We build overhead cranes for heavy workshops, and a customer is fitting out an assembly hall where single machines of up to 40 t are lifted and moved. We need a double girder overhead crane, with 18 m of runway on its own columns.

1. Rated load 40 t, hoist duty M5, indoors in dust, 0 to 40 °C.
2. Span 22 m between runway rails, rail heads 11 m above the floor. The hall's frame will hold the column tops sideways.
3. Hook lift at least 9.5 m. The hook must come within 2.2 m of either runway rail, measured across the hall. Bridge travel at least 9 m.
4. At full load, at least 3.5 m/min hoisting, 15 m/min across and 25 m/min along the hall.
5. Supply 460 V, three-phase, 60 Hz, fused at 100 A. The hall's load schedule allots 52.4 kW of motor power.
6. Roof steel is 3.0 m above the runway rail heads. Nothing may touch it.
7. Sag at mid-span under the rated load and trolley at most 22 mm.
8. Dead weight of crane and runway at most 62 t, for the footings.
9. A fitter must reach the bridge drives and controls on foot: 450 mm clear at the narrowest place, guarded to 1,070 mm.
10. If power fails, the load stays held, with at least half as much again in hand.
11. Twenty a year, each to its own order. Works cost at most USD 480,000, without erection.
12. We are a general heavy fabricator with machining, forming, welding and paint shops. Foundries, forges, gear cutters, heat treaters, moulders, stockholders and electrical suppliers are within reach. Plate comes in lengths up to 6 m.

# The design

## What 40 t does to each level

With a hook block of about 0.54 t and a trolley of about 6.3 t, the girders share 46.8 t, or 230 kN each. With the hook at its end of travel, one end truck carries 46.8 × 0.915 + 13.2 = 56 t. That averages 275 kN a wheel; I use 280, and the walkway's side may see a few per cent more.

## Girders: depth under a low roof

Sag decides the section. At the 22 mm limit, a box 1,000 mm deep needs flanges of about 36 mm. One 1,400 mm deep needs 14 mm and saves about 3 t a girder. The roof allows the deeper box.

I take 600 × 20 flanges and two 8 mm webs, so I = 1.48 × 10¹⁰ mm⁴. As one central load, 230 kN × 22³ m³ / 48EI gives 17 mm. Its moment, 230 × 22 / 4 = 1,265 kN m, gives 60 MPa. Diaphragms every 1,440 mm and short ones between them support the flange under the trolley rail. Angles stiffen the thin webs.

The girders stand 3,900 mm apart, so drum, motor and sheaves fit between the trolley's side beams. Each girder sits on top of the trucks. Ten M24 bolts and two dowels at each joint keep the bridge square.

## Main choices

| Choice | Taken | Rejected | Why it loses |
|---|---|---|---|
| Reeving | eight falls, 19 mm rope | four falls | 99 kN a fall needs 27 mm rope and a 730 mm drum; drum torque rises from 26 to 72 kN m |
| Drum support | barrel coupling and pedestal | rigid gearbox shaft with a third bearing | any error in the welded frame bends the shaft |
| Bridge drive | a gearmotor at each truck | one motor and cross shaft | 22 m of shafting to support and align |
| Gearbox case | welded plate | casting | a large pattern is spread over twenty cases a year; the cost aim decides |
| Trolley supply | festoon | more conductor bars | encoder and load-pin signals need continuous screened cable |

## A hoist within 37 kW

The power allotment leaves 37 kW for hoisting beside 2 × 5.5 and 2 × 2.2 kW for travel. Each fall carries 40.54 t × 9.81 / 8 = 49.7 kN. The rope must therefore be ordered with at least 250 kN breaking load for a factor of five.

The drum is 508 mm across, with the rope's centre at 514 mm, 27 rope diameters. The lift of 10.5 m takes 26 turns. Each half has 32, so six stay on. Opposed grooves keep the hook central.

Three spur stages give 114.7:1. Spur teeth put no thrust on the bearings but run louder than helical ones. The output shaft has two bearings of its own, and the drum hangs between two hinges 3,745 mm apart. One millimetre of pedestal error tilts the coupling 0.015°; it allows 1°. Its radial load, with 12.6 kN of drum weight, is (99.4 + 12.6) × 1,956 / 3,745 = 58.5 kN against 75. It takes no thrust, so two circlips at the pedestal bearing locate the drum both ways.

| Axis | Needed | Given |
|---|---|---|
| Hoist | 2 × 49.7 kN × 0.257 m = 25.6 kN m | 32.5 kN m at the drum; coupling 54, motor peak 48.8 |
| Bridge | 7 kN rolling, at 1% of 73 t | 20.8 kN; the rest gives 0.19 m/s² |
| Trolley | 4.6 kN rolling, at 1% of 46.8 t | 12.5 kN; the rest gives 0.17 m/s² |

The spring-applied brake holds 800 N m on the fast shaft, where the load asks 25,600 / 114.7 = 223 N m.

## Wheels that can be changed in the air

Trucks and trolley beams are boxes welded from two bent channels, their bearing bores machined after welding. Each wheel is pressed on a live axle in two sealed spherical roller bearings. Round capsules hold these from outside, over shims that set end float. With the beam jacked, the axle pressed out and the end sweep unscrewed, the wheel rolls out.

Bridge wheels are 500 mm on A75 rail, trolley wheels 315 mm on A65. Less half the truck's own weight, a wheel bends the truck by 270 kN × 0.75 m = 203 kN m, about 90 MPa before bolt holes. Diaphragms stand under the girder webs.

## Runway

Columns stand at most 6 m apart. One wheel at mid-bay gives 280 × 6 / 4 = 420 kN m, 37 MPa in the 1,000 mm deep beam.

## Materials and processes at twenty a year

| Pieces | Material | Process and what it asks |
|---|---|---|
| Girders, runway, columns, gearbox case | S355 | cut plate, welded; splices for plates up to 6 m |
| Truck and trolley beam halves | S355 | cut and bent; bores machined after welding |
| Floors, shield, hood | S235 | cut and bent; inner radii |
| Wheels | ductile iron 700-2 | sand-cast, 6° draft, then milled |
| Axles, output shaft | 42CrMo4 | turned, keyed, seats ground |
| Gears, pinion shafts | 16MnCr5 | hobbed, case-hardened, ground |
| Drum shells | S355 pipe | grooves milled with a 20 mm ball mill |
| Capsules | S355 | turned, bearing seats ground |
| Trolley cross members, brackets, handrails | S355 sections and pipe | sawn, drilled where screwed |

Motors, travel gearboxes, brakes, sheaves, hook, couplings, rails, drives and switchgear are bought.

## Current from the runway to the hook

Four shrouded bars feed a collector, the disconnect and the walkway cabinet. Full-load motor currents add to 60 + 20 + 8.4 = 88 A. Ten festoon loops run beside the far girder. On the service platform, an inner handrail separates them from people.

Either stop control or the upper hook switch drops the main contactor, and all brakes close. Travel switches slow bridge and trolley to a creep 900 mm before their stops. The switches' pads are 12 mm thick: in 10 mm ones, their M6 × 50 screws would reach the back and might bottom.

## Erection and service

Columns and runway come first, then trucks and girders, which are dowelled and bolted. Bridge gearmotors, the festoon's junction box, handrails, cabinet and supply follow. The trolley arrives with gearbox, drum, motor and sheaves fitted. Festoon, hook block and rope come last.

Two rails close each end of the walkway, since the truck behind rises only 0.48 m above the floor. The lower one runs 0.87 m above the floor, to pass over the bridge drive. The corner posts stand 150 mm in from the handrail; at 325 mm they would leave only 0.30 m beside the drives.

The far platform's two handrails run from end to end of its floor, with rails across both ends. Stopping 0.7 m short, they would leave the ends open. The festoon's lane stays free behind the inner one, and its junction box is reached between the rails.

## Check against the brief

| Target | Verdict |
|---|---|
| 40 t, M5 | to be tested: the sums above cover the main members only; gear teeth, shafts, keys, bearing life and weld fatigue are still to be calculated, and hook and coupling ratings confirmed with suppliers |
| Span, rail height | met: 22 m, 11 m |
| Lift, at least 9.5 m | met: 10.5 m, ending with the hook's underside 0.3 m above the floor |
| Hook approach, at most 2.2 m | met: 1.99 m left, 1.87 m right |
| Bridge travel, at least 9 m | met: 10.4 m |
| Speeds, at least 3.5, 15 and 25 m/min | met by ratio: 4.1, 19.9 and 29.9 m/min; to be tested loaded |
| Supply, 100 A; motor power, 52.4 kW | met at rated load: 88 A of motors, 52.4 kW; current peaks to be worked out against the fuses' time curve, then tested |
| Roof, 3.0 m over the rail | met: highest point 2.63 m over the rail, with 22 mm of girder camber |
| Sag, at most 22 mm | met by calculation: 17 mm |
| Dead weight, at most 62 t | met by estimate: 55 t; to be weighed |
| Access, 450 mm wide, guarded to 1,070 mm | missed: way up from the hall missing; width met: 0.47 m beside the bridge-drive cable, and as much between drive and corner post; guarding met: the handrails are 1.17 m high and close the ends of walkway and platform |
| Load held, at least 1.5 times | brake met by rating: 3.6 times the load torque; gears, shafts and keys between it and the load still to be calculated |
| Indoor duty | sealed wheel bearings and an IP54 cabinet serve it; the drives' heat in the cabinet at 40 °C must still be set against its fan's airflow, and tested |
| Cost, at most USD 480,000 | not costed, which must be done before release; welded case, plate work and bought drives serve it |

Weak spots I accept or must settle:

- Bridge wheel pressure is 280 kN / (500 × 63 mm) = 9 MPa, high for this iron. Tread life must be calculated from the mean wheel load, and the wheels made larger or of hardened steel if it falls short.
- The only hoist brake is on the fast shaft, so the gears stand between it and the load. Gear teeth, shafts and keys must be calculated for the motor's peak, 48.8 kN m at the drum, but the fast shaft and its keys for the brake's 800 N m, and enlarged where they fall short.
- No ladder or landing from the hall is included. A fixed ladder and a guarded landing must be added, with gates from there into walkway and platform. Where they stand depends on the hall and must be settled with the buyer; their weight comes on top of the 55 t.
- The drum coupling's bolts need an angle-head driver.
- The earth lugs' M8 × 12 bolts reach the back of the junction boxes' 10 mm pads and may bottom, which would leave the lugs loose. Each needs a washer under its head.

To the buyer: the model that follows still has no way up from the hall, and a hoist gearbox whose strength isn't yet proved. We won't release the crane for building until both are settled, and with them every other open point above that doesn't need a finished crane to test or weigh.

design.py (build123d, millimetres) builds the pieces and their assembly, and ends with product, the parts list, where each made piece names the folder of its shop programs. Its other words: bodies: what moves as one, the first standing still; joins: how the copies of a body hold; joints: a tree, each at 0 in the pose drawn; stops: copies that meet at the end of a range; loops: pins that close a linkage; couples: gears, screws, belts and cables; cables: drawn only; order: each copy with the way it comes from, and how far; show: about six seconds of the product at work; stands: false if it is held, hung or bolted down; mounted: what a wall, door or bench holds; slack: loose by nature, but captive; along: threaded on before the wire is fixed; carries: the load of its use; yearly: how many are made in a year; spec: the ratings, loads, sizes and flows of such a product; drives: what moves each axis; tools: tool points with their payload. Part 1 of 5:

FILE: design.py
"""Top-running double box girder overhead crane, 40 t on a span of 22 m, with 18 m of its runway on columns."""

import math
from collections import defaultdict
from functools import cache
from types import SimpleNamespace as Sizes

from build123d import *


# ---------------------------------------------------------------- Main sizes
SPAN = 22000
RAIL_Z = 11000  # head of the runway rail; heights on runway and bridge count from here
GAUGE = 3900  # between the girders' centres
TROLLEY_X = -880
LIFT = 10500
RATED_KG = 40000
HOIST_GROUP = "2m (ISO M5)"  # the hoist's mechanism group
PRESS, BEARING_FIT, SLIP = 0.09, 0.02, 0.06  # on the diameter: a shaft over its hub's bore, a bearing ring's grip, a shaft under its seat
LEAD_IN = 1  # chamfer of shaft ends, shoulders and bores
WELD_GAP = 0.4  # across a cut plate that is welded into a pipe or box, or over a shaft; the fitter dresses it to the pipe as delivered

# ISO metric screws: pitch, clearance hole, hexagon across flats, head height
PITCH = {3: 0.5, 6: 1, 8: 1.25, 10: 1.5, 12: 1.75, 16: 2, 20: 2.5, 24: 3}
CLEAR = {3: 3.2, 6: 6.6, 8: 9, 10: 11, 12: 13.5, 16: 17.5, 20: 22, 24: 26}
HEXAGON = {8: (13, 5.3), 10: (16, 6.4), 12: (18, 7.5), 16: (24, 10), 20: (30, 12.5), 24: (36, 15)}
LOCK_NUTS = {10: (8.4, 11.4), 16: (14.8, 19.6), 20: (18, 24)}  # ISO 7040: height of the hexagon, and over the nylon ring
WASHERS = {"Washer M20": (37, 21, 3), "Lock washer M16": (25.4, 17, 3.4), "Lock washer M20": (30.7, 21.4, 3.4)}  # outside, bore, thickness
# DIN 6885 keys by shaft: width, height, depth in the shaft; the small radii in the keyways' corners aren't drawn
KEYS = {40: (12, 8, 5), 50: (14, 9, 5.5), 60: (18, 11, 7), 65: (18, 11, 7), 80: (22, 14, 9), 90: (25, 14, 9), 100: (28, 16, 10), 140: (36, 20, 12), 160: (40, 22, 13)}
KEY_PLAY = 0.4  # over the key's top
END_TAP = Sizes(d=20, thread=42, drilled=55)  # in the ends of axles and pins
CAP = Sizes(d=120, t=10)

# ---------------------------------------------------------------- Runway
RUNWAY_RAIL = Sizes(name="A75", head=75, foot=200, height=85, web=45)  # DIN 536
TROLLEY_RAIL = Sizes(name="A65", head=65, foot=175, height=75, web=38)  # DIN 536
RAIL_TOE = 14  # thickness of a rail's foot under the clips
RUNWAY = Sizes(start=-6000, length=18000, plate=6000, width=400, flange=25, web=12, depth=1000, pitch=1500, stop=250, stop_high=650)
RUNWAY_GUSSET = (180, 250)
GUSSET_YS = [RUNWAY.start + RUNWAY.pitch * (k + 0.5) for k in range(RUNWAY.length // RUNWAY.pitch)]
COLUMN = Sizes(side=400, flange=15, web=10, cap=480, base=700, t=25, anchors=280, anchor_hole=33, ys=[*GUSSET_YS[1::4], GUSSET_YS[-1]])
COLUMN_LENGTH = RAIL_Z - RUNWAY_RAIL.height - RUNWAY.depth - 2 * COLUMN.t
COLUMN_PLATE = COLUMN_LENGTH / 2  # flanges and web are spliced halfway up
STOP = Sizes(width=200, t=20, back=220)
FLAG = Sizes(length=1000, ahead=900, high=120, top=40, t=6, clear=20)  # a travel switch over it slows its drive to a creep, so far ahead of the stop
BARS = Sizes(z=-330, offsets=(330, 400, 470, 540), width=24, high=40, slot=16, length=17400, arm=600, angle=60, t=6, hole=35)  # conductor bars
POLE = Sizes(d=48, wall=4, r=150, out=675, down=880, back=530, y=-1200, z=250)
FOOT = Sizes(side=60, t=8)  # under posts and pipes that stand on plate

# ---------------------------------------------------------------- End trucks, trolley side beams and their wheels
TRUCK = Sizes(length=6000, depth=500, width=250, t=12, r=24, low=50, base=5400, window=285, notch=(70, 165, 30), sweep=30)
SIDE = Sizes(length=3400, depth=350, width=200, t=12, r=24, low=40, base=3000, window=190, notch=(60, 135, 25), sweep=25)
SWEEP_T = 16
CLEAT = Sizes(width=25, t=20, length=150, screws=(25, 125), under=46)  # a sweep is screwed to two, and comes off to let the wheel roll out
HAND_HOLE = 110
PAD = Sizes(length=760, high=420, t=25, z=300)
JOINT_BOLTS = [(y, PAD.z + 85 * k) for y in (-335, 335) for k in range(-2, 3)]  # M24
JOINT_DOWELS = [(-335, PAD.z - 42.5), (335, PAD.z + 42.5)]
DOWEL_D = 16
BUMPER = Sizes(z=455, d=100, wall=8, tube=470, spring=400, preload=5, stem=120, head=150, head_t=30, well=36, well_deep=90, rod=500)
BUFFER = Sizes(z=290, d=100, length=80)
LUG = Sizes(width=160, high=100, t=20, hole=45, eye=40, seat=130)  # takes a gearmotor's torque
BUSH = Sizes(d=41, bore=21, length=32, flange=60, flange_t=10)  # between lug and gearbox
SHIM = 1  # under each capsule's flange; it is picked on assembly to leave the shaft 0.3 of end float, which isn't drawn


def capsule_sizes(bearing, spigot, flange, depth, screws=4, seal=None, edge=14):
    """bearing and seal: bore, outside, width. depth: how far the spigot reaches in from the wall's face. edge: from the screws to the flange's rim."""
    seat = bearing[2] - depth
    return Sizes(bearing=bearing, spigot=spigot, flange=flange, depth=depth, screws=screws, seal=seal, t=18, seat=seat, relief=5, groove=None,
                 top=seat + 9 + (seal[2] if seal else 12) + (depth > bearing[2]) * 12, circle=flange / 2 - edge)


# Bearings, drives and wheel sections
BRIDGE = Sizes(name="Bridge", box=TRUCK, rail=RUNWAY_RAIL, tread=500, flange=544, width=130, groove=96, bore=100, key=110, hub=170, rim=420, web=40,
               capsule=capsule_sizes((90, 160, 48), 200, 260, 30), stub=60, stub_key=160,
               gear=Sizes(width=330, below=152, above=410, thick=210, offset=246, motor=260, long=380, brake=130, watts=5500, ratio=92, kg=(95, 9, 52, 16)))
CRAB = Sizes(name="Trolley", box=SIDE, rail=TROLLEY_RAIL, tread=315, flange=355, width=120, groove=86, bore=80, key=100, hub=130, rim=255, web=32,
             capsule=capsule_sizes((70, 125, 38), 150, 206, 24), stub=50, stub_key=125,
             gear=Sizes(width=270, below=121, above=340, thick=170, offset=200, motor=200, long=300, brake=100, watts=2200, ratio=87, kg=(52, 5, 25, 8)))
DISH = Sizes(draft=6, r=10)  # of a cast wheel
TRAVEL_RPM = 1750
HOLD_HOLE = 9.5  # four in each wheel and gear hold it on the machine's table

# ---------------------------------------------------------------- Girders; their camber of 22 is drawn straight
GIRDER = Sizes(low=70, depth=1400, width=600, flange=20, box=550, web=8, over=135, end_t=12, stop=10870, stop_high=500, plates=5, web_plate=5000)
GIRDER_TOP = GIRDER.low + GIRDER.depth
TRUCK_TOP = TRUCK.low + TRUCK.depth
JOINT_T = 25
JOINT_X = SPAN / 2 - TRUCK.width / 2 - PAD.t - JOINT_T  # where the full depth ends
END_X = SPAN / 2 + GIRDER.over - 15  # where the webs end
# Flanges and webs are butt welded from five plates each, with the splices staggered
TOP_PLATE, BOTTOM_PLATE = (SPAN + 2 * GIRDER.over) / GIRDER.plates, 2 * JOINT_X / GIRDER.plates
WEB_SPLICE = GIRDER.web_plate * (GIRDER.plates - 2) / 2
DIAPHRAGM = Sizes(pitch=1440, count=15, t=8, short=300, snipe=30, hole=(300, 700))
STIFFENER = Sizes(leg=75, t=6, length=5380, z=1050)
TAB = Sizes(first=-9400, count=13, width=60, high=120, wall=6, length=130, screws=(35, 95))

# ---------------------------------------------------------------- Walkway, platform and handrail
BRACKET = Sizes(width=60, wall=6, length=1910, bay=1750, pitch=1670)
POST_XS = [BRACKET.bay + BRACKET.pitch * k for k in range(6)]
PLATFORM = Sizes(first=5660, pitch=1700, count=4, floor=2600, inset=110)  # inset: from the end posts to the rails across
FLOOR = Sizes(t=5, r=8, inner=325, outer=1535, toe=100, end=10800)  # inner, outer: from the girder's centre
FLOOR_TIE = Sizes(length=120, width=60, t=15, pitch=560)  # across the gap, it carries the floor's inner edge from the girder's flange
FLOOR_Z = GIRDER.low + FLOOR.t
CORNER_POST_Z = FLOOR_Z + FOOT.t
SHIELD = Sizes(width=3430, top=1280, t=4, r=6, lip=55, rib=50)
HANDRAIL = Sizes(d=42, wall=3, post_wall=5, y=1575, mid=660, top=1220, gap=23, corner=10760, back=150, across=1030, over=940, gate=7820)  # across, over: reach of the end rails, and height of the lower one, which clears the bridge drive
FITTING = Sizes(d=54, reach=65, collar=32)
SOCKET = Sizes(d=59, wall=8, high=100, screw=60, screw_length=45)  # its set screw goes through the post's near wall and bears on the far one
LAMP_ARM = Sizes(side=40, wall=3, length=300, y=450, xs=(-8050, -2700, 2700, 8050))
TROUGH = Sizes(width=200, high=60, t=4, start=1500, length=4100, y=-3320)

# ---------------------------------------------------------------- Trolley; heights count from the head of its rails
TROLLEY_Z = GIRDER_TOP + TROLLEY_RAIL.height
FRAME_TOP = SIDE.low + SIDE.depth
CROSS = Sizes(length=GAUGE - SIDE.width, left=-1380, deck=-760, right=1150, flange=100, t=10, shallow=240)
SHEAVE_BEAM = Sizes(x=-445, width=150, wall=12)
GIRT_WIDTH = 250
DECK = Sizes(left=-1750, width=4200, t=5)
GUARD = Sizes(leg=50, t=5, high=650, toe=100, posts=5, drum_x=1350)
SHELF = Sizes(left=100, right=1340, out=-2400, inner=-1870, t=25, rib=12, front=-2380)
SEAT_TOP = FRAME_TOP + SHELF.t
TRAY = Sizes(x=-640, width=120, high=50, t=4)

# ---------------------------------------------------------------- Hoist
ROPE_D = 19  # so that its groove suits a ball mill of 20
DRUM = Sizes(x=1000, z=710, d=508, wall=25, half=1550, groove_r=10, pitch=23, turns=32, first=230, flange=580, flange_t=25, disc_t=20, disc_y=1460)
WRAP_R = DRUM.d / 2 + 3  # to the rope's centre
# A barrel coupling drives the drum and carries its near end as a hinge; flange, flats, spigot and bolt circle are to SEB 666212, and y is the flange's face
DRUM_COUPLING = Sizes(y=-1810, flange=450, t=20, flats=400, spigot=340, deep=45, circle=200, bolts=(-50, -25, 0, 25, 50), cover=330, cover_t=15,
                      hub=260, bore=140, length=280, out=60, key=250, gap=2, floats=4)
BARRELS = Sizes(d=30, length=40, crown=1, circle=145, count=20, z=22)
COUPLING_RING = Sizes(d=480, t=67, seat=47, screw=20, thread=28, drilled=36)
HUB = Sizes(d=406.4, wall=16, length=320, y=DRUM_COUPLING.y + COUPLING_RING.seat, vent=8)
# The coupling takes no thrust, so two circlips make the pedestal's bearing locate the drum both ways: DIN 471 90 x 3 and DIN 472 160 x 4
SHAFT_CLIP = Sizes(groove=86.5, slot=3.15, t=3, b=8.2, lug=8.8, lug_width=7, hole=3.5, gap=9, land=10)
BORE_CLIP = Sizes(groove=165, slot=4.15, t=4, b=11.6, lug=13, hole=4, gap=18, land=13)
CLIP_PLAY = 0.2  # between a bearing's ring and its circlip's groove
STUB = Sizes(d=180, y=1440, neck=110, neck_y=1850, pin=20, pin_length=50)
CLAMP = Sizes(angles=(-10, -50, -90), beyond=30, screw=16, top=24)
STAGES = [Sizes(module=3, pinion=20, wheel=99, face=(-30, 30), teeth=(-35, 35), bore=60, key=50),
          Sizes(module=4, pinion=18, wheel=95, face=(-130, -40), teeth=(-135, -30), bore=90, key=80),
          Sizes(module=6, pinion=18, wheel=79, face=(-30, 130), teeth=(-40, 135), bore=160, key=140)]
BACKLASH = 0.04  # of the module, on each gear
HOIST_RATIO = math.prod(s.wheel / s.pinion for s in STAGES)
SHAFT_XS = [-sum(s.module * (s.pinion + s.wheel) / 2 for s in STAGES[k:]) for k in range(4)]  # from the output shaft
MOTOR_X = DRUM.x + SHAFT_XS[0]
CASE = Sizes(y=-2130, inner=145, t=25, left=-830, right=285, low=-270, high=250, slope=100, wall=12, top_left=-700, top_t=20, opening=(-640, 250, 270),
             base=(-860, 310, 500), lid_t=8, gasket=2.5, squeezed=2, plugs=(-245, -120))
CASE_FACE = CASE.inner + CASE.t
CASE_BOLTS = [(x, y) for x in (-820, -420, 240) for y in (-215, 215)]  # M20
LID_SCREWS = [(-680 + 189 * k, y) for k in range(6) for y in (-152, 152)]  # M10
SHAFT_CAPSULES = [capsule_sizes((45, 85, 23), 110, 166, CASE.t, seal=(42, 62, 8)), capsule_sizes((50, 90, 23), 110, 166, CASE.t),
                  capsule_sizes((80, 140, 33), 170, 270, CASE.t), capsule_sizes((150, 225, 56), 250, 298, CASE.t, 6, (145, 175, 15), 11)]
INPUT = Sizes(d=40, body=52, brake_end=-345, motor_end=390, seat=110, key=90)
BRAKE = Sizes(d=450, carrier=50, plate_t=20, long=130, circle=200, screws=8, newton_metres=800)
MOTOR = Sizes(high=250, d=480, long=790, shaft=65, shaft_length=140, across=406, along=349, first=168, foot=30, watts=37000, rpm=1170, key=125)  # IEC 250M
COUPLING = Sizes(d=190, gap=5)
MOTOR_Y = CASE.y + INPUT.motor_end + COUPLING.gap + MOTOR.shaft_length  # the shaft's shoulder
BEARER = Sizes(length=520, width=90)
MOTOR_SHIM = Sizes(side=80, t=5)  # picked on assembly to bring the motor in line with the gearbox
HOOD = Sizes(r=120, t=3, bend=5, foot=45, length=240, y=-1845, base_t=10, slot=(8, 100), slot_r=3, pitch=15)  # its windows are slots too narrow for a finger
PEDESTAL = Sizes(width=400, deep=170, t=25, r=150, bolts=[(x, y) for x in (-160, 160) for y in (-55, 55)], shelf=(160, 240, 10), switch=140)

# ---------------------------------------------------------------- Sheave nest and hook block
SHEAVE = Sizes(d=400, rim=440, bore=100, bearing=150, hub=200)
EQUALIZER = Sizes(d=270, rim=310, bore=60, bearing=95, hub=130, x=-185, z=200)
SHEAVE_WIDTH = 70
SHEAVE_GAP = SHEAVE_WIDTH + 1  # between welded cheeks
LOAD_PIN = Sizes(head=80, head_t=25, ear=54, ear_t=8)  # a screw through its ear keeps it square to the load
CHEEK_T = 25
NEST = Sizes(x=-130, z=580, r=130, foot=(100, 660, 20), feet=(SHEAVE_BEAM.x, 250), bolt_y=290, lug_t=20, lug_top=500)
BLOCK = Sizes(x=60, z=-650, r=245, band_r=236, band_t=4, band_angle=150, cheek_t=10, head_z=-320, head_r=110)
INNER_Y = EQUALIZER.d / 2
OUTER_Y = INNER_Y + SHEAVE_WIDTH + CHEEK_T
UPPER_Y = (INNER_Y + OUTER_Y) / 2
HANGER_Y = INNER_Y + SHEAVE_WIDTH / 2  # inner face
CROSSHEAD = Sizes(d=220, flat=56, recess=6, bore=102, play=1, swing=20)
THRUST, THRUST_PLAY = (100, 170, 55), 0.4  # 51320
HOOK = Sizes(shank=100, thread=90, nut=(160, 80), neck=-125, seat=-600, latch=(76, -235), latch_length=165, latch_lean=16)  # DIN 15401 no. 25
# Sections of the hook: inner point, outer point, thickness
HOOK_ROWS = [((59, -125), (-59, -125), 118), ((52, -225), (-78, -200), 122), ((0, -335), (-162, -275), 136), ((-64, -435), (-250, -375), 154),
             ((-90, -510), (-290, -515), 160), ((-64, -574), (-205, -700), 150), ((0, -600), (0, -770), 132), ((64, -574), (166, -670), 112),
             ((90, -510), (210, -535), 88), ((111, -437), (188, -427), 58), ((138, -378), (169, -367), 30)]

# ---------------------------------------------------------------- Electrics
# The loops hang in a lane along the girder, which an inner handrail parts from the platform's walkway; they end short of the junction box
FESTOON = Sizes(y=450, fence=720, arm=320, angle=50, t=5, start=-10000, end=10850, fixed=10100, loops=10, clamp=15, track=40, saddle=60, drop=185, slot=(65, 35))
TOW = Sizes(d=34, wall=4, r=105, x=-790, z=250, out=530, down=250 - TAB.high + TROLLEY_RAIL.height + FESTOON.drop, back=180)
JUNCTION = (300, 300, 150)
BOX_PAD = (380, 120, 10)
EARTH = Sizes(d=7, t=2, barrel=(12, 27), axis=5.5, on_pad=(174, 45), on_stand=(40, 600))  # a 16 mm2 wire and its lug bond the steelwork
SWITCH = Sizes(side=40, long=120, pad=(60, 120, 12), screws=(-20, 20), bridge_y=-600, over_flag=90, hook_y=270, hook_z=200, rod=520)  # the block lifts the rod only if it overruns the geared limit
PLINTH = Sizes(high=140, flange=60, t=10, length=2900, ys=(-3500, -3170))
CABINET = Sizes(x=-400, width=2000, high=1000, deep=330, wall=2, rim=25, boss=20, foot=25, glands=82)
FILTER = Sizes(side=200, cut_out=176, out=60, into=40, y=330, z=165)  # the fan blows in low at one end of the cabinet, the air leaves high at the other
RESISTOR = Sizes(x=1050, width=600, high=700)
BACKPLATE = Sizes(width=1900, high=900, t=6, screws=[(x, y) for x in (-920, 920) for y in (-420, 420)])
DISCONNECT = Sizes(x=6950, y=TROUGH.y - TROUGH.width / 2, size=(300, 460, 190), z=1010, stand=(120, 40, 8), stand_high=1200)
BOARD = Sizes(width=160, high=100, t=1.6, at=(760, 60), holes=[(x, y) for x in (-75, 0, 75) for y in (-45, 45)], standoff=10,
              columns=(-57, -36, -15, 15, 36, 57), terminals=43)
PENDANT = Sizes(x=3080, out=45, z=1500)
EAR = 12  # from a device's case to its screws
# Devices on the mounting plate: width, height, depth; places
DEVICES = {"Main contactor": ((150, 170, 140), [(-800, 0)]), "Hoist breaker": ((105, 160, 90), [(-560, 320)]), "Hoist reactor": ((200, 170, 130), [(-560, 40)]),
           "Hoist drive": ((280, 520, 260), [(-250, 110)]), "Travel breaker": ((55, 110, 90), [(60, 340), (300, 340)]), "Travel reactor": ((150, 110, 90), [(60, 160), (300, 160)]),
           "Bridge drive": ((180, 230, 190), [(60, -80)]), "Trolley drive": ((140, 230, 170), [(300, -80)]), "Power supply": ((110, 130, 125), [(520, 320)]),
           "Brake contactor": ((45, 80, 90), [(470, -80), (530, -80), (590, -80)]), "Radio receiver": ((160, 180, 80), [(760, 300)]),
           "Auxiliary breaker": ((55, 110, 90), [(-690, -140), (400, 340)]), "Heater": ((70, 100, 50), [(850, -150)]), "Terminal strip": ((1500, 50, 100), [(-50, -290)])}
# Cables that leave the cabinet downward: diameter, place along the terminal strip, lane in the trough
LANES = {"supply": (32, -760, -3394), "hoist": (32, -300, -3340), "resistor": (20, -200, -3426), "right motor": (18, 20, -3250), "left motor": (18, 100, -3250),
         "trolley": (16, 300, -3312), "control": (20, 520, -3290), "bridge limit": (8, 600, -3272), "pendant": (14, 660, -3368)}

EX, EY, EZ = Vector(1, 0, 0), Vector(0, 1, 0), Vector(0, 0, 1)
UP = (Align.CENTER, Align.CENTER, Align.MIN)
DOWN = (Align.CENTER, Align.CENTER, Align.MAX)
SIDES = (-1, 1)


# ================================================================ Features that many pieces share
def polar(r, degrees):
    return r * math.cos(math.radians(degrees)), r * math.sin(math.radians(degrees))


def circle_of(r, count):
    return [polar(r, 360 * (k + 0.5) / count) for k in range(count)]


def through(d, spots):
    """Holes along z through the part that is being built."""
    with Locations(*[(x, y, 0) for x, y in spots]):
        Hole(d / 2)


def block(x, y, z, mode=Mode.ADD):
    """A box between two limits along each axis."""
    with Locations((min(x), min(y), min(z))):
        Box(abs(x[1] - x[0]), abs(y[1] - y[0]), abs(z[1] - z[0]), align=Align.MIN, mode=mode)


def rod(d, start, end, mode=Mode.ADD):
    """A cylinder from one point to another."""
    way = Vector(end) - Vector(start)
    with Locations(Plane(origin=start, z_dir=way)):
        Cylinder(d / 2, way.length, align=UP, mode=mode)


def flat(length, width, t, *holes):
    """A rectangular plate on z = 0; holes: (diameter, places)."""
    with BuildPart() as plate:
        Box(length, width, t, align=UP)
        for d, spots in holes:
            through(d, spots)
    return plate.part


def cut_out(corners, t, *holes):
    """A plate of any straight outline on z = 0."""
    with BuildPart() as plate:
        with BuildSketch():
            with BuildLine():
                Polyline(*corners, close=True)
            make_face()
        extrude(amount=t, dir=EZ)
        for d, spots in holes:
            through(d, spots)
    return plate.part


def both_ways(half):
    """An outline from its right half."""
    return [*half, *[(-x, y) for x, y in reversed(half)]]


def disc(d, bore, t, *holes):
    """A ring or a length of round tube on z = 0."""
    with BuildPart() as ring:
        Cylinder(d / 2, t, align=UP)
        Hole(bore / 2)
        for hole, spots in holes:
            through(hole, spots)
    return ring.part


def bar(section, length, holes=()):
    """A sawn length of an angle, channel or box section along z. holes: (diameter, from, to)."""
    w, h, wall = section["w"], section["h"], section.get("wall")
    with BuildPart() as stock:
        with BuildSketch():
            if section["type"] == "box":
                RectangleRounded(w, h, section["r"])
                RectangleRounded(w - 2 * wall, h - 2 * wall, section["r"] - wall, mode=Mode.SUBTRACT)
            elif section["type"] == "rect":
                Rectangle(w, h)
            else:
                corner = (Align.MIN if section["type"] == "angle" else Align.CENTER, Align.MIN)
                Rectangle(w, h, align=corner)
                with Locations((wall if section["type"] == "angle" else 0, wall)):
                    Rectangle(w - (wall if section["type"] == "angle" else 2 * wall), h, align=corner, mode=Mode.SUBTRACT)
        extrude(amount=length)
        for hole in holes:
            rod(*hole, Mode.SUBTRACT)
    return stock.part


def angle(leg, wall):
    return {"type": "angle", "w": leg, "h": leg, "wall": wall}


def channel(w, h, wall):
    return {"type": "channel", "w": w, "h": h, "wall": wall}


def hollow(w, h, wall):
    return {"type": "box", "w": w, "h": h, "wall": wall, "r": 2 * wall}


def folded(strip):
    """Bent sheet, wide along y. Its first leg lies on z = 0 along x; bends: (angle, inner radius, the straight leg after it)."""
    faces = []
    for lift in (0, strip.t):
        here, heading, edges = Vector(0, lift), 0, []
        for turn, r, leg in [(0, 0, strip.first), *strip.bends]:
            if turn:
                radius = r + (strip.t - lift if turn > 0 else lift)
                side = math.copysign(90, turn)
                centre = here + Vector(polar(radius, heading + side))
                middle, end = (centre + Vector(polar(radius, heading - side + part * turn)) for part in (0.5, 1))
                edges.append(Edge.make_three_point_arc(here, middle, end))
                here, heading = end, heading + turn
            if leg:
                edges.append(Edge.make_line(here, here + Vector(polar(leg, heading))))
                here += Vector(polar(leg, heading))
        faces.append(edges)
    ends = [Edge.make_line(faces[0][k] @ u, faces[1][k] @ u) for k, u in ((0, 0), (-1, 1))]
    with BuildPart() as sheet:
        with BuildSketch(Plane.XZ):
            make_face([*faces[0], *faces[1], *ends])
        extrude(amount=strip.width, dir=EY)
    return sheet.part


def turned(profile):
    """A closed outline of (radius, z), revolved about z."""
    with BuildPart() as part:
        with BuildSketch(Plane.XZ):
            with BuildLine():
                Polyline(*profile, close=True)
            make_face()
        revolve(axis=Axis.Z)
    return part.part


def stepped(start, steps):
    """The outside of a shaft as (radius, z), from (diameter, where it ends); every outer corner has a lead-in."""
    points, z = [], start
    for k, (d, end) in enumerate(steps):
        r = d / 2
        drops = [r - steps[j][0] / 2 if 0 <= j < len(steps) else r for j in (k - 1, k + 1)]
        before, after = (LEAD_IN if drop > 1.2 * LEAD_IN else drop for drop in drops)
        points += [(r - before, z), (r, z + before)] if before > 0 else [(r, z)]
        points += [(r, end - after), (r - after, end)] if after > 0 else [(r, end)]
        z = end
    return [b for a, b in zip([(0, 0), *points], points) if math.dist(a, b) > 1e-6]


def end_hole(z, way, tapped):
    """From the axis out to a shaft's end face at z: a hole tapped M20, or a centre hole."""
    if not tapped:
        return [(0, z - way * 4 / math.tan(math.radians(30))), (4, z)]
    core = (END_TAP.d - PITCH[END_TAP.d]) / 2
    rows = [(0, END_TAP.drilled + core / math.tan(math.radians(59))), (core, END_TAP.drilled), (core, END_TAP.thread), (END_TAP.d / 2, END_TAP.thread), (END_TAP.d / 2, 0)]
    return [(r, z - way * depth) for r, depth in rows]


def circlip_groove(groove):
    """groove: the diameter that it is cut into, that of its floor, and where it begins and ends along z."""
    with Locations((0, 0, groove.start)):
        add(disc(max(groove.d + 1, groove.floor), min(groove.d - 1, groove.floor), groove.end - groove.start), mode=Mode.SUBTRACT)


def shaft(sizes):
    """A stepped shaft along z with its end holes, its keyways (diameter, middle, length) toward +x, and its circlip groove or pinion, if it has one."""
    with BuildPart() as part:
        add(turned([*end_hole(sizes.start, -1, sizes.taps[0]), *stepped(sizes.start, sizes.steps), *end_hole(sizes.steps[-1][1], 1, sizes.taps[1])[::-1]]))
        for d, z, length in sizes.keys:
            with BuildSketch(Plane(origin=(d / 2 - KEYS[d][2], 0, z), x_dir=EZ, z_dir=EX)):
                SlotOverall(length, KEYS[d][0])
            extrude(amount=KEYS[d][1], mode=Mode.SUBTRACT)
        if groove := getattr(sizes, "groove", None):
            circlip_groove(groove)
        if stage := getattr(sizes, "stage", None):
            with BuildSketch(Plane.XY.offset(stage.teeth[0])):
                Circle(stage.module * (stage.pinion / 2 + 2))
                add(toothed(stage.module, stage.pinion, 1), mode=Mode.SUBTRACT)
            extrude(amount=stage.teeth[1] - stage.teeth[0], mode=Mode.SUBTRACT)
    return part.part


def keyway_top(d):
    return d / 2 + KEYS[d][1] - KEYS[d][2] + KEY_PLAY


def keyed_bore(d, z, lead_in=0):
    """A hub's bore with its DIN 6885 keyway toward +x."""
    r = d / 2
    add(turned([(0, z[0]), *([(r + lead_in, z[0]), (r, z[0] + lead_in), (r, z[1] - lead_in), (r + lead_in, z[1])] if lead_in else [(r, z[0]), (r, z[1])]), (0, z[1])]), mode=Mode.SUBTRACT)
    block((0, keyway_top(d)), (-KEYS[d][0] / 2, KEYS[d][0] / 2), z, Mode.SUBTRACT)


def toothed(module, teeth, spare=0):
    """The face of a spur gear as a 20 degree hob leaves it, with a gap on +x. spare: the flanks run a fifth of it past the tips."""
    r, slope, corner = module * teeth / 2, math.radians(20), 0.2 * module
    half = math.pi * module / 4 + BACKLASH * module / 2
    land = half - 1.25 * module * math.tan(slope) - corner * math.tan(math.pi / 4 - slope / 2)

    def cut_by(u, v, normal):
        rolled = u + v / math.tan(normal)
        return math.hypot(u - rolled, r + v), math.degrees(rolled / r + math.atan2(u - rolled, r + v))

    normals = [math.pi / 2 + (slope - math.pi / 2) * k for k in (0, 0.4, 0.65, 0.85, 1)]
    root = [cut_by(land + corner * math.cos(a), corner - 1.25 * module - corner * math.sin(a), a) for a in normals]
    low = corner - 1.25 * module - corner * math.sin(slope)
    high = (math.sqrt(r * r + ((r + module + spare * 0.2) ** 2 - r * r) / math.sin(slope) ** 2) - r) * math.sin(slope) ** 2
    flank = [root[-1], *[cut_by(half + v * math.tan(slope), v, slope) for v in (low + (high - low) * k for k in (0.35, 0.55, 0.72, 0.87, 1))]]
    edges, pitch = [], 360 / teeth
    for k in range(teeth):
        for way in SIDES:
            edges += [Edge.make_spline([Vector(polar(radius, k * pitch + way * turn)) for radius, turn in curve]) for curve in (root, flank)]
        for radius, turns in ((root[0][0], (-root[0][1], 0, root[0][1])), (flank[-1][0], (flank[-1][1], pitch / 2, pitch - flank[-1][1]))):
            edges.append(Edge.make_three_point_arc(*[polar(radius, k * pitch + turn) for turn in turns]))
    face = Face(Wire(edges))
    return face if face.normal_at().Z > 0 else -face


def crook(pipe):
    """A pipe bent twice: out along x, down, and back."""
    with BuildPart() as part:
        with BuildLine():
            FilletPolyline((0, 0, 0), (pipe.out, 0, 0), (pipe.out, 0, -pipe.down), (pipe.out - pipe.back, 0, -pipe.down), radius=pipe.r)
        with BuildSketch(Plane.YZ):
            Circle(pipe.d / 2)
            Circle(pipe.d / 2 - pipe.wall, mode=Mode.SUBTRACT)
        sweep()
    return part.part


# Everything that is sawn from a section: the section, the length and the holes
TAB_SCREW_X = 5
BEARER_HIGH = DRUM.z - MOTOR.high - MOTOR_SHIM.t - FRAME_TOP
SAWN = {
    "conductor_arm": (angle(BARS.angle, BARS.t), BARS.arm, [(CLEAR[8], (BARS.hole, 0, z - RUNWAY.web / 2), (BARS.hole, BARS.t, z - RUNWAY.web / 2)) for z in BARS.offsets]),
    "web_stiffener": (angle(STIFFENER.leg, STIFFENER.t), STIFFENER.length, []),
    "flag": ({"type": "angle", "w": FLAG.top, "h": FLAG.high, "wall": FLAG.t}, FLAG.length, []),
    "sweep_cleat": ({"type": "rect", "w": CLEAT.width, "h": CLEAT.t}, CLEAT.length, [(12, (0, CLEAT.t / 2, z), (0, -CLEAT.t / 2, z)) for z in CLEAT.screws]),
    "tab": (hollow(TAB.width, TAB.high, TAB.wall), TAB.length, [(CLEAR[10], (TAB_SCREW_X, TAB.high / 2, z), (TAB_SCREW_X, TAB.high / 2 - TAB.wall, z)) for z in TAB.screws]),
    "festoon_arm": (angle(FESTOON.angle, FESTOON.t), FESTOON.arm, [(CLEAR[10], (30, 0, z), (30, FESTOON.t, z)) for z in (*TAB.screws, FESTOON.y - GIRDER.width / 2 + TAB.length)]),
    "bracket": (hollow(BRACKET.width, GIRDER.low, BRACKET.wall), BRACKET.length, []),
    "lamp_arm": (hollow(LAMP_ARM.side, LAMP_ARM.side, LAMP_ARM.wall), LAMP_ARM.length, []),
    "trough": (channel(TROUGH.width, TROUGH.high, TROUGH.t), TROUGH.length, []),
    "truck_tray": (channel(160, TRAY.high, TRAY.t), 4450, []),
    "trolley_tray": (channel(TRAY.width, TRAY.high, TRAY.t), GAUGE + 100, []),
    "plinth": (channel(PLINTH.high, PLINTH.flange, PLINTH.t), PLINTH.length, []),
    "disconnect_stand": (channel(*DISCONNECT.stand), DISCONNECT.stand_high,
                         [(8, (x, 0, z), (x, DISCONNECT.stand[2], z)) for x, z in (EARTH.on_stand, *[(0, DISCONNECT.z - FLOOR_Z + s * (DISCONNECT.size[1] / 2 + EAR)) for s in SIDES])]),
    "cross_channel": (channel(SIDE.depth, CROSS.flange, CROSS.t), CROSS.length, []),
    "deck_channel": (channel(CROSS.shallow, CROSS.flange - 15, CROSS.t), CROSS.length, []),
    "guard_post": (angle(GUARD.leg, GUARD.t), GUARD.high, []),
    "guard_rail": (angle(GUARD.leg, GUARD.t), DECK.width, []),
    "guard_return": (angle(GUARD.leg, GUARD.t), CROSS.deck - DECK.left - GUARD.leg, []),
    "drum_guard": (angle(GUARD.leg, GUARD.t), GAUGE + GUARD.leg, []),
    "motor_bearer": ({"type": "rect", "w": BEARER.width, "h": BEARER_HIGH}, BEARER.length,
                     [(CLEAR[20], (0, BEARER_HIGH / 2, z), (0, -BEARER_HIGH / 2, z)) for z in (BEARER.length / 2 + s * MOTOR.across / 2 for s in SIDES)]),
}
for folder, width, x in (("sheave_beam", SHEAVE_BEAM.width, NEST.feet[0] - SHEAVE_BEAM.x), ("girt", GIRT_WIDTH, NEST.feet[1] - MOTOR_X)):
    SAWN[folder] = (hollow(width, SIDE.depth, SHEAVE_BEAM.wall), CROSS.length,
                    [(12, (-x, SIDE.depth / 2, z), (-x, SIDE.depth / 2 - SHEAVE_BEAM.wall, z)) for z in (CROSS.length / 2 + s * NEST.bolt_y for s in SIDES)])
FOOT_XS = [unit.x + s * (unit.width / 2 + CABINET.foot) for unit in (CABINET, RESISTOR) for s in SIDES]
for folder, way in (("back_plinth", 1), ("front_plinth", -1)):
    SAWN[folder] = (*SAWN["plinth"][:2], [(10, (way * -PLINTH.high / 2, 35, x + PLINTH.length / 2), (way * (PLINTH.t - PLINTH.high / 2), 35, x + PLINTH.length / 2)) for x in FOOT_XS])

# Round tube: diameter, wall, length
PIPES = {
    "bumper_tube": (BUMPER.d, BUMPER.wall, BUMPER.tube),
    **{folder: (HANDRAIL.d, HANDRAIL.post_wall, HANDRAIL.top - HANDRAIL.gap - z) for folder, z in (("post", GIRDER.low), ("corner_post", CORNER_POST_Z))},
    **{folder: (HANDRAIL.d, HANDRAIL.wall, centres - 2 * HANDRAIL.gap) for folder, centres in (
        ("handrail", BRACKET.pitch), ("corner_rail", HANDRAIL.corner - POST_XS[-1]), ("return_rail", HANDRAIL.back),
        ("platform_rail", PLATFORM.pitch), ("stile", HANDRAIL.top - HANDRAIL.mid),
        ("end_rail", HANDRAIL.across), ("cross_rail", HANDRAIL.y - FESTOON.fence))},
    "block_spacer": (SHEAVE.bore + 21, 10, 2 * INNER_Y - SHEAVE_WIDTH),
    "socket": (SOCKET.d, SOCKET.wall, SOCKET.high),
    "drum_hub": (HUB.d, HUB.wall, HUB.length),
}


def pipe(folder, *holes):
    """holes: (diameter, from, to)."""
    d, wall, length = PIPES[folder]
    with BuildPart() as tube:
        add(disc(d, d - 2 * wall, length))
        for hole in holes:
            rod(*hole, Mode.SUBTRACT)
    return tube.part


# ================================================================ Runway
def make_runway_flange():
    return flat(RUNWAY.plate, RUNWAY.width, RUNWAY.flange)


def make_runway_web():
    return flat(RUNWAY.plate, RUNWAY.depth - 2 * RUNWAY.flange, RUNWAY.web)


def make_runway_gusset():
    out, down = RUNWAY_GUSSET
    return cut_out([(0, -20), (0, -down), (30, -down), (out, -30), (out, 0), (20, 0)], RUNWAY.web)


def make_column_flange():
    return flat(COLUMN_PLATE, COLUMN.side, COLUMN.flange)


def make_column_web():
    return flat(COLUMN_PLATE, COLUMN.side - 2 * COLUMN.flange, COLUMN.web)


def make_column_cap():
    return flat(COLUMN.cap, COLUMN.cap, COLUMN.t)


def make_column_base():  # four M30 anchors hold it to its footing
    return flat(COLUMN.base, COLUMN.base, COLUMN.t, (COLUMN.anchor_hole, [(s * COLUMN.anchors, t * COLUMN.anchors) for s in SIDES for t in SIDES]))


def make_foot_plate():
    return flat(FOOT.side, FOOT.side, FOOT.t)


def stop_gusset(high):
    with BuildPart() as gusset:
        with BuildSketch() as outline:
            Rectangle(STOP.back, high, align=Align.MIN)
            fillet(outline.vertices().group_by(Axis.X)[-1].sort_by(Axis.Y)[-1], 160)
        extrude(amount=STOP.t)
    return gusset.part


def make_runway_stop():
    return flat(STOP.width, RUNWAY.stop_high, STOP.t)


def make_runway_stop_gusset():
    return stop_gusset(RUNWAY.stop_high)


def make_flag():
    return bar(*SAWN["flag"])


def make_conductor_arm():
    return bar(*SAWN["conductor_arm"])


def make_rail(rail, length):
    with BuildPart() as part:
        with BuildSketch() as section:
            Polygon(*both_ways([(rail.foot / 2, 0), (rail.foot / 2, RAIL_TOE), (rail.foot / 2 - 30, RAIL_TOE), (rail.web / 2, 26), (rail.web / 2, rail.height - 36),
                                (rail.head / 2, rail.height - 30), (rail.head / 2, rail.height)]), align=None)
            fillet(section.vertices().group_by(Axis.Y)[-1], 6)
        extrude(amount=length)
    return part.part


def make_rail_clip():
    with BuildPart() as clip:
        with BuildSketch(Plane.XZ):
            Polygon((0, 0), (45, 0), (45, 26), (-8, 26), (-22, 21), (-22, RAIL_TOE), (0, RAIL_TOE), align=None)
        extrude(amount=35, both=True)
        with BuildSketch(Plane.XY.offset(26)):
            with Locations((22, 0)):
                RegularPolygon(13, 6)
        extrude(amount=10)
    return clip.part


BAR_HANGERS = [(0, y + RUNWAY.web / 2 + BARS.hole) for y in GUSSET_YS]


def make_conductor_bar():
    middle = RUNWAY.start + RUNWAY.length / 2
    along = (middle - BARS.length / 2, middle + BARS.length / 2)
    with BuildPart() as part:
        block((-BARS.width / 2, BARS.width / 2), along, (-BARS.high, 0))
        block((-6, 6), along, (-BARS.high, BARS.slot - BARS.high), Mode.SUBTRACT)
        for x, y in BAR_HANGERS:
            rod(8, (x, y, 0), (x, y, -14), Mode.SUBTRACT)
    return part.part


# ================================================================ Girders
def make_top_flange():
    return flat(TOP_PLATE, GIRDER.width, GIRDER.flange)


def make_bottom_flange():
    return flat(BOTTOM_PLATE, GIRDER.width, GIRDER.flange)


def make_web():
    return flat(GIRDER.web_plate, GIRDER.depth - 2 * GIRDER.flange, GIRDER.web)


def make_end_web():
    low, seat, top = GIRDER.low + GIRDER.flange, TRUCK_TOP + GIRDER.flange, GIRDER_TOP - GIRDER.flange
    return cut_out([(WEB_SPLICE, low), (JOINT_X, low), (JOINT_X, seat), (END_X, seat), (END_X, top), (WEB_SPLICE, top)], GIRDER.web)


def make_diaphragm():
    half, snipe, deep = GIRDER.box / 2 - GIRDER.web, DIAPHRAGM.snipe, GIRDER.depth - 2 * GIRDER.flange - 5
    with BuildPart() as plate:
        with BuildSketch():
            Polygon(*both_ways([(half - snipe, -deep), (half, snipe - deep), (half, -snipe), (half - snipe, 0)]), align=None)
            with Locations(*[(s * half, STIFFENER.z - STIFFENER.leg / 2 - GIRDER_TOP + GIRDER.flange) for s in SIDES]):
                RectangleRounded(2 * STIFFENER.leg + 20, STIFFENER.leg + 20, 8, mode=Mode.SUBTRACT)
            with Locations((0, -0.62 * deep)):
                SlotOverall(DIAPHRAGM.hole[1], DIAPHRAGM.hole[0], rotation=90, mode=Mode.SUBTRACT)
        extrude(amount=DIAPHRAGM.t)
    return plate.part


def make_short_diaphragm():
    half, snipe = GIRDER.box / 2 - GIRDER.web, DIAPHRAGM.snipe
    return cut_out(both_ways([(half, -DIAPHRAGM.short), (half, -snipe), (half - snipe, 0)]), DIAPHRAGM.t)


def make_web_stiffener():
    return bar(*SAWN["web_stiffener"])


def make_joint_plate():
    return cut_out(both_ways([(PAD.length / 2, TRUCK.low), (PAD.length / 2, TRUCK_TOP)]), JOINT_T, (CLEAR[24], JOINT_BOLTS), (DOWEL_D, JOINT_DOWELS))


def make_seat_plate():
    return flat(SPAN / 2 + GIRDER.over - JOINT_X, GIRDER.width, GIRDER.flange)


def make_girder_end():
    return flat(GIRDER.width - 20, GIRDER_TOP - TRUCK_TOP - 2 * GIRDER.flange, GIRDER.end_t)


def make_trolley_stop():
    return flat(STOP.width, GIRDER.stop_high, STOP.t)


def make_trolley_stop_gusset():
    return stop_gusset(GIRDER.stop_high)


def make_tab():
    return bar(*SAWN["tab"])


# ================================================================ Walkway and handrail
FLOOR_LENGTHS = {"floor": 2 * BRACKET.pitch, "end_floor": FLOOR.end - POST_XS[4], "platform_floor": PLATFORM.floor}
STRIPS = {folder: Sizes(t=FLOOR.t, width=length, first=FLOOR.outer - FLOOR.inner - FLOOR.r - FLOOR.t, bends=[(90, FLOOR.r, FLOOR.toe - FLOOR.r)]) for folder, length in FLOOR_LENGTHS.items()}
SHIELD_CORNER = SHIELD.r + SHIELD.t
STRIPS["shield"] = Sizes(t=SHIELD.t, width=SHIELD.width, first=SHIELD.lip - SHIELD_CORNER,
                         bends=[(90, SHIELD.r, SHIELD.top - FLOOR_Z - 2 * SHIELD_CORNER), (90, SHIELD.r, SHIELD.lip - SHIELD_CORNER)])


def make_bracket():
    return bar(*SAWN["bracket"])


def make_floor():
    return folded(STRIPS["floor"])


def make_end_floor():
    return folded(STRIPS["end_floor"])


def make_platform_floor():
    return folded(STRIPS["platform_floor"])


def make_bay_floor():
    tip = BRACKET.length - GIRDER.width / 2
    return cut_out(both_ways([(BRACKET.bay, FLOOR.inner), (BRACKET.bay, FLOOR.outer), (SHIELD.width / 2, FLOOR.outer), (SHIELD.width / 2, tip)]), FLOOR.t)


def make_floor_tie():
    return flat(FLOOR_TIE.length, FLOOR_TIE.width, FLOOR_TIE.t)


def make_shield():
    return folded(STRIPS["shield"])


def make_shield_rib():
    high, snipe = SHIELD.top - FLOOR_Z - 2 * SHIELD.t, SHIELD_CORNER
    return cut_out([(snipe, 0), (SHIELD.rib, 0), (SHIELD.rib, high), (snipe, high), (0, high - snipe), (0, snipe)], DIAPHRAGM.t)


def make_lamp_arm():
    return bar(*SAWN["lamp_arm"])


def make_trough():
    return bar(*SAWN["trough"])


SOCKET_SCREW = (8, (SOCKET.d / 2, 0, SOCKET.screw), (0, 0, SOCKET.screw))
POST_HOLE = (CLEAR[8], (HANDRAIL.d / 2, 0, SOCKET.screw), (0, 0, SOCKET.screw))


def make_socket():
    return pipe("socket", SOCKET_SCREW)


def make_post():
    return pipe("post", POST_HOLE)


def make_corner_post():
    return pipe("corner_post", POST_HOLE)


def make_handrail():
    return pipe("handrail")


def make_corner_rail():
    return pipe("corner_rail")


def make_return_rail():
    return pipe("return_rail")


def make_platform_rail():
    return pipe("platform_rail")


def make_stile():
    return pipe("stile")


def make_end_rail():
    return pipe("end_rail")


def make_cross_rail():
    return pipe("cross_rail")


def make_fitting(sockets, slides):
    """A handrail clamp fitting: sockets toward the given sides, and a bore along z if a pipe slides through."""
    with BuildPart() as fitting:
        if slides:
            Cylinder(FITTING.d / 2 + 1, 2 * FITTING.collar)
        else:
            Sphere(FITTING.d / 2 + 2)
        for way in sockets:
            rod(FITTING.d, (0, 0, 0), way * FITTING.reach)
            rod(16, way * 48, way * 48 + EY * 33)
        for way in sockets:
            rod(HANDRAIL.d, way * HANDRAIL.gap, way * FITTING.reach, Mode.SUBTRACT)
        if slides:
            Hole(HANDRAIL.d / 2)
    return fitting.part


# ================================================================ End trucks, side beams and wheels
def half_windows(wheel):
    """What is cut from the lower edge of a box half at each wheel: a relief slot, and the notch that bares the wheel."""
    box = wheel.box
    foot, knee, rise = box.notch
    x, z = box.base / 2, wheel.tread / 2 + rise
    return Sizes(slot=(x - box.window, x - box.window + box.t, box.low + box.r + 2 * box.t), notch=[(x + foot, box.low), (x + knee, z), (box.length / 2, z)])


def capsule_screws(wheel):
    return [(s * wheel.box.base / 2 + x, wheel.tread / 2 + y) for s in SIDES for x, y in circle_of(wheel.capsule.circle, wheel.capsule.screws)]


def box_half(wheel, *holes):
    """Its outer face lies on z = 0, and y is the height over the rail."""
    box, cut = wheel.box, half_windows(wheel)
    with BuildPart() as half:
        with BuildSketch(Plane.YZ):
            with Locations((box.low + box.depth / 2, box.width / 2)):
                RectangleRounded(box.depth, box.width, box.r + box.t)
                RectangleRounded(box.depth - 2 * box.t, box.width - 2 * box.t, box.r, mode=Mode.SUBTRACT)
                Rectangle(box.depth, box.width, align=(Align.CENTER, Align.MIN), mode=Mode.SUBTRACT)
        extrude(amount=box.length / 2, both=True)
        for s in SIDES:
            block((s * cut.slot[0], s * box.length / 2), (box.low, cut.slot[2]), (0, box.width), Mode.SUBTRACT)
            block((s * cut.slot[1], s * box.length / 2), (box.low, cut.slot[2]), (0, box.t))
            with BuildSketch():
                with BuildLine():
                    Polyline(*[(s * x, y) for x, y in (*cut.notch, (box.length / 2, box.low))], close=True)
                make_face()
            extrude(amount=box.t, dir=EZ, mode=Mode.SUBTRACT)
        through(wheel.capsule.spigot, [(s * box.base / 2, wheel.tread / 2) for s in SIDES])
        through(12, capsule_screws(wheel))
        for d, spots in holes:
            through(d, spots)
    return half.part


INNER_HALF_HOLES = (28, [(s * GAUGE / 2 + y, z) for s in SIDES for y, z in JOINT_BOLTS])
OUTER_HALF_HOLES = (HAND_HOLE, [(s * GAUGE / 2, BRIDGE.tread / 2) for s in SIDES])


def make_truck_inner_half():
    return box_half(BRIDGE, INNER_HALF_HOLES)


def make_truck_outer_half():
    return box_half(BRIDGE, OUTER_HALF_HOLES)


def make_side_beam_half():
    return box_half(CRAB)


def make_truck_diaphragm():
    x, y, snipe = TRUCK.width / 2 - TRUCK.t, (TRUCK.depth - WELD_GAP) / 2 - TRUCK.t, TRUCK.r + 6
    return cut_out(both_ways([(x - snipe, -y), (x, snipe - y), (x, y - snipe), (x - snipe, y)]), TRUCK.t)


def make_girder_pad():
    return cut_out(both_ways([(PAD.length / 2, PAD.z - PAD.high / 2), (PAD.length / 2, PAD.z + PAD.high / 2)]), PAD.t, (24, JOINT_BOLTS), (DOWEL_D, JOINT_DOWELS))


def cleat_places(box):
    """Across the beam and over the rail: the lower ends of the two cleats."""
    return [(s * (box.width / 2 - box.t - CLEAT.width / 2), box.low + box.depth - CLEAT.under - CLEAT.length) for s in SIDES]


def sweep_screws(box):
    return [(x, z + up) for x, z in cleat_places(box) for up in CLEAT.screws]


def make_sweep_cleat():
    return bar(*SAWN["sweep_cleat"])


def sweep_plate(wheel, thread, z):
    """Closes a box beam's end and reaches down on both sides of the rail."""
    box, gap = wheel.box, wheel.rail.head / 2 + 20
    return cut_out(both_ways([(gap, 8), (gap, -box.sweep), (box.width / 2, -box.sweep), (box.width / 2, box.low + box.depth)]), SWEEP_T,
                   (thread, [(0, z)]), (CLEAR[12], sweep_screws(box)))


def make_truck_sweep():
    return sweep_plate(BRIDGE, 16, BUMPER.z)


def make_trolley_sweep():
    return sweep_plate(CRAB, 12, BUFFER.z)


def make_lug():
    with BuildPart() as lug:
        with BuildSketch() as outline:
            Trapezoid(LUG.width, LUG.high, 70, align=(Align.CENTER, Align.MIN))
            fillet(outline.vertices().group_by(Axis.Y)[-1], 40)
        extrude(amount=LUG.t)
        through(LUG.eye, [(0, LUG.hole)])
    return lug.part

def make_lug_seat():
    return flat(LUG.seat, LUG.width, LUG.t)


def make_torque_bush():
    """Its flange lies on z = 0, against the gearbox."""
    return turned([(BUSH.bore / 2, 0), (BUSH.flange / 2, 0), (BUSH.flange / 2, BUSH.flange_t), (BUSH.d / 2, BUSH.flange_t), (BUSH.d / 2, BUSH.length), (BUSH.bore / 2, BUSH.length)])


def make_truck_tray():
    return bar(*SAWN["truck_tray"])


def make_collector_pole():
    return crook(POLE)


def make_bumper_tube():
    return pipe("bumper_tube")


PLUNGER = Sizes(outside=stepped(0, [(BUMPER.d - 2 * BUMPER.wall - 1, BUMPER.stem), (BUMPER.head, BUMPER.stem + BUMPER.head_t)]), bore=CLEAR[16],
                floor=BUMPER.stem + BUMPER.head_t - BUMPER.well_deep, top=BUMPER.stem + BUMPER.head_t)


def make_bumper_plunger():
    return turned([(PLUNGER.bore / 2, 0), *PLUNGER.outside, (BUMPER.well / 2, PLUNGER.top), (BUMPER.well / 2, PLUNGER.floor), (PLUNGER.bore / 2, PLUNGER.floor)])


def make_buffer():
    with BuildPart() as buffer:
        Cylinder(BUFFER.d / 2, BUFFER.length, align=UP)
        fillet(buffer.edges().sort_by(Axis.Z)[-1], 20)
        Cylinder(6, SWEEP_T, align=DOWN)
    return buffer.part


def wheel_holes(wheel):
    return circle_of((wheel.hub + wheel.rim) / 4, 4)


def dishes(wheel, stock=0):
    """The hollows between hub and rim as they are cast, in section; stock: they run out so far past the faces."""
    lean, top, floor = math.tan(math.radians(DISH.draft)), wheel.width / 2 + stock, wheel.web / 2
    inner, outer = wheel.hub / 2, wheel.rim / 2
    with BuildSketch() as section:
        Polygon((inner - lean * stock, top), (inner + lean * (wheel.width / 2 - floor), floor), (outer - lean * (wheel.width / 2 - floor), floor), (outer + lean * stock, top), align=None)
        fillet(section.vertices().group_by(Axis.Y)[0], DISH.r)
        mirror(about=Plane.XZ)
    return section.sketch


def crane_wheel(wheel):
    """Double-flanged, about its middle; it is milled, being over the lathe's swing, so its flanks are square."""
    half = wheel.width / 2
    with BuildPart() as part:
        Cylinder(wheel.flange / 2, wheel.width)
        with BuildSketch(Plane.XZ):
            with Locations((wheel.tread / 2, 0)):
                Rectangle(wheel.flange, wheel.groove, align=(Align.MIN, Align.CENTER))
            add(dishes(wheel))
        revolve(axis=Axis.Z, mode=Mode.SUBTRACT)
        keyed_bore(wheel.bore, (-half, half), LEAD_IN)
        through(HOLD_HOLE, wheel_holes(wheel))
    return part.part


def make_bridge_wheel():
    return crane_wheel(BRIDGE)


def make_trolley_wheel():
    return crane_wheel(CRAB)


def drive_start(wheel):
    """From the wheel's middle to the gearmotor's hollow shaft."""
    return wheel.box.width / 2 + wheel.capsule.top + 6


def axle_sizes(wheel, driven):
    d, _, wide = wheel.capsule.bearing
    inner, start = wheel.box.width / 2 - wheel.capsule.depth, drive_start(wheel)
    steps = [(d + BEARING_FIT, -inner), (wheel.bore + 14, -wheel.width / 2), (wheel.bore + PRESS, inner), (d + BEARING_FIT, inner + wide)]
    keys = [(wheel.bore, 0, wheel.key)]
    if driven:
        steps += [(d - 8, start), (wheel.stub - SLIP, start + wheel.gear.thick + 18)]
        keys += [(wheel.stub, start + wheel.gear.thick / 2 - 10, wheel.stub_key)]
    return Sizes(start=-inner - wide, steps=steps, keys=keys, taps=(False, driven))


def make_bridge_axle():
    return shaft(axle_sizes(BRIDGE, False))


def make_bridge_drive_axle():
    return shaft(axle_sizes(BRIDGE, True))


def make_trolley_axle():
    return shaft(axle_sizes(CRAB, False))


def make_trolley_drive_axle():
    return shaft(axle_sizes(CRAB, True))


def capsule_profile(sizes, opened, tall=0):
    """Outside and inside of a bearing capsule, both from its spigot's end; the wall's face is z = 0. tall: a plain flange of that height."""
    d, outer, _ = sizes.bearing
    top = tall or sizes.top
    outside = stepped(-sizes.depth, [(sizes.spigot - SLIP, SHIM), *([(sizes.flange, tall)] if tall else [(sizes.flange, sizes.t), (sizes.spigot - 10, top)])])
    shoulder, floor = outer / 2 - 0.1 * (outer - d), sizes.seat + sizes.relief
    grip = (outer - BEARING_FIT) / 2
    inside = [(grip + LEAD_IN, -sizes.depth), (grip, LEAD_IN - sizes.depth), (grip, sizes.seat), (shoulder, sizes.seat), (shoulder, floor)]
    if opened and sizes.seal:
        bore, seat, wide = sizes.seal
        inside += [(seat / 2, floor), (seat / 2, floor + wide), (bore / 2 + 1, floor + wide), (bore / 2 + 1, top)]
    elif opened and sizes.groove:
        inside += [(shoulder, top)]
    elif opened:
        inside += [(d / 2 - 3.5, floor), (d / 2 - 3.5, top)]
    return Sizes(outside=outside, inside=inside, floor=floor, top=top, opened=opened, holes=circle_of(sizes.circle, sizes.screws), t=tall or sizes.t)


def capsule(sizes, opened, tall=0):
    profile = capsule_profile(sizes, opened, tall)
    with BuildPart() as part:
        add(turned([*profile.outside, *([] if opened else [(0, profile.top), (0, profile.floor)]), *profile.inside[::-1]]))
        through(CLEAR[12], profile.holes)
        if sizes.groove:
            circlip_groove(sizes.groove)
    return part.part


def make_bridge_capsule():
    return capsule(BRIDGE.capsule, False)


def make_bridge_open_capsule():
    return capsule(BRIDGE.capsule, True)


def make_trolley_capsule():
    return capsule(CRAB.capsule, False)


def make_trolley_open_capsule():
    return capsule(CRAB.capsule, True)


def shim(sizes):
    return disc(sizes.flange - 2 * LEAD_IN, sizes.spigot + 1, SHIM, (CLEAR[12], circle_of(sizes.circle, sizes.screws)))


SHIMS = {sizes.spigot: f"{name} shim" for name, sizes in (("Bridge", BRIDGE.capsule), ("Trolley", CRAB.capsule), ("Input", SHAFT_CAPSULES[0]), ("Third", SHAFT_CAPSULES[2]), ("Output", SHAFT_CAPSULES[3]))}


def make_bridge_shim():
    return shim(BRIDGE.capsule)


def make_trolley_shim():
    return shim(CRAB.capsule)


def make_input_shim():  # the second shaft's too
    return shim(SHAFT_CAPSULES[0])


def make_third_shim():
    return shim(SHAFT_CAPSULES[2])


def make_output_shim():
    return shim(SHAFT_CAPSULES[3])


def make_end_cap():
    return disc(CAP.d, CLEAR[20], CAP.t)


def make_inner_ring(d, outer, wide):
    """Of a spherical roller bearing, with its two rows of rollers drawn as bands."""
    race, rollers = d / 2 + 0.14 * (outer - d), outer / 2 - 0.13 * (outer - d) - 0.04
    rows = [point for a, b in ((0.1, 0.46), (0.54, 0.9)) for point in ((race, a * wide), (rollers, a * wide + 1), (rollers, b * wide - 1), (race, b * wide))]
    return turned([(d / 2 + 1.5, 0), (race, 0), *rows, (race, wide), (d / 2 + 1.5, wide), (d / 2, wide - 1.5), (d / 2, 1.5)])


def make_outer_ring(d, outer, wide):
    race = outer / 2 - 0.13 * (outer - d)
    return turned([(race, 0), (outer / 2 - 1.5, 0), (outer / 2, 1.5), (outer / 2, wide - 1.5), (outer / 2 - 1.5, wide), (race, wide)])


def torque_boss(wheel):
    return wheel.box.low + wheel.box.depth - wheel.tread / 2 + LUG.t + LUG.hole


def make_travel_gearbox(wheel):
    """A shaft-mounted parallel gearbox: z runs along the axle from the hollow shaft's end, x is up."""
    g = wheel.gear
    with BuildPart() as case:
        with BuildSketch(Plane.XY.offset(10)) as outline:
            with Locations(((g.above - g.below) / 2, 0)):
                RectangleRounded(g.above + g.below, g.width, g.width / 4)
        extrude(amount=g.thick)
        chamfer(case.edges().filter_by(Plane.XY), 8)
        for s in SIDES:
            for x in (0, g.offset):
                block((x - 25, x + 25), (s * (g.width / 2 - 5), s * (g.width / 2 + 6)), (30, g.thick - 10))
        with BuildSketch(Plane.XY.offset(45)):
            offset(outline.sketch_local, -14)
        extrude(amount=g.thick - 55, mode=Mode.SUBTRACT)
        Hole(wheel.stub / 2 + 12.55)
        rod(20, (torque_boss(wheel), 0, 10), (torque_boss(wheel), 0, 40), Mode.SUBTRACT)
    return case.part


def make_travel_output(wheel):
    """The hollow shaft with its gear wheel, whose teeth aren't drawn."""
    g = wheel.gear
    with BuildPart() as part:
        Cylinder(wheel.stub / 2 + 12.5, g.thick + 20, align=UP)
        rod(2 * g.below - 44, (0, 0, 55), (0, 0, 105))
        keyed_bore(wheel.stub, (0, g.thick + 20))
    return part.part
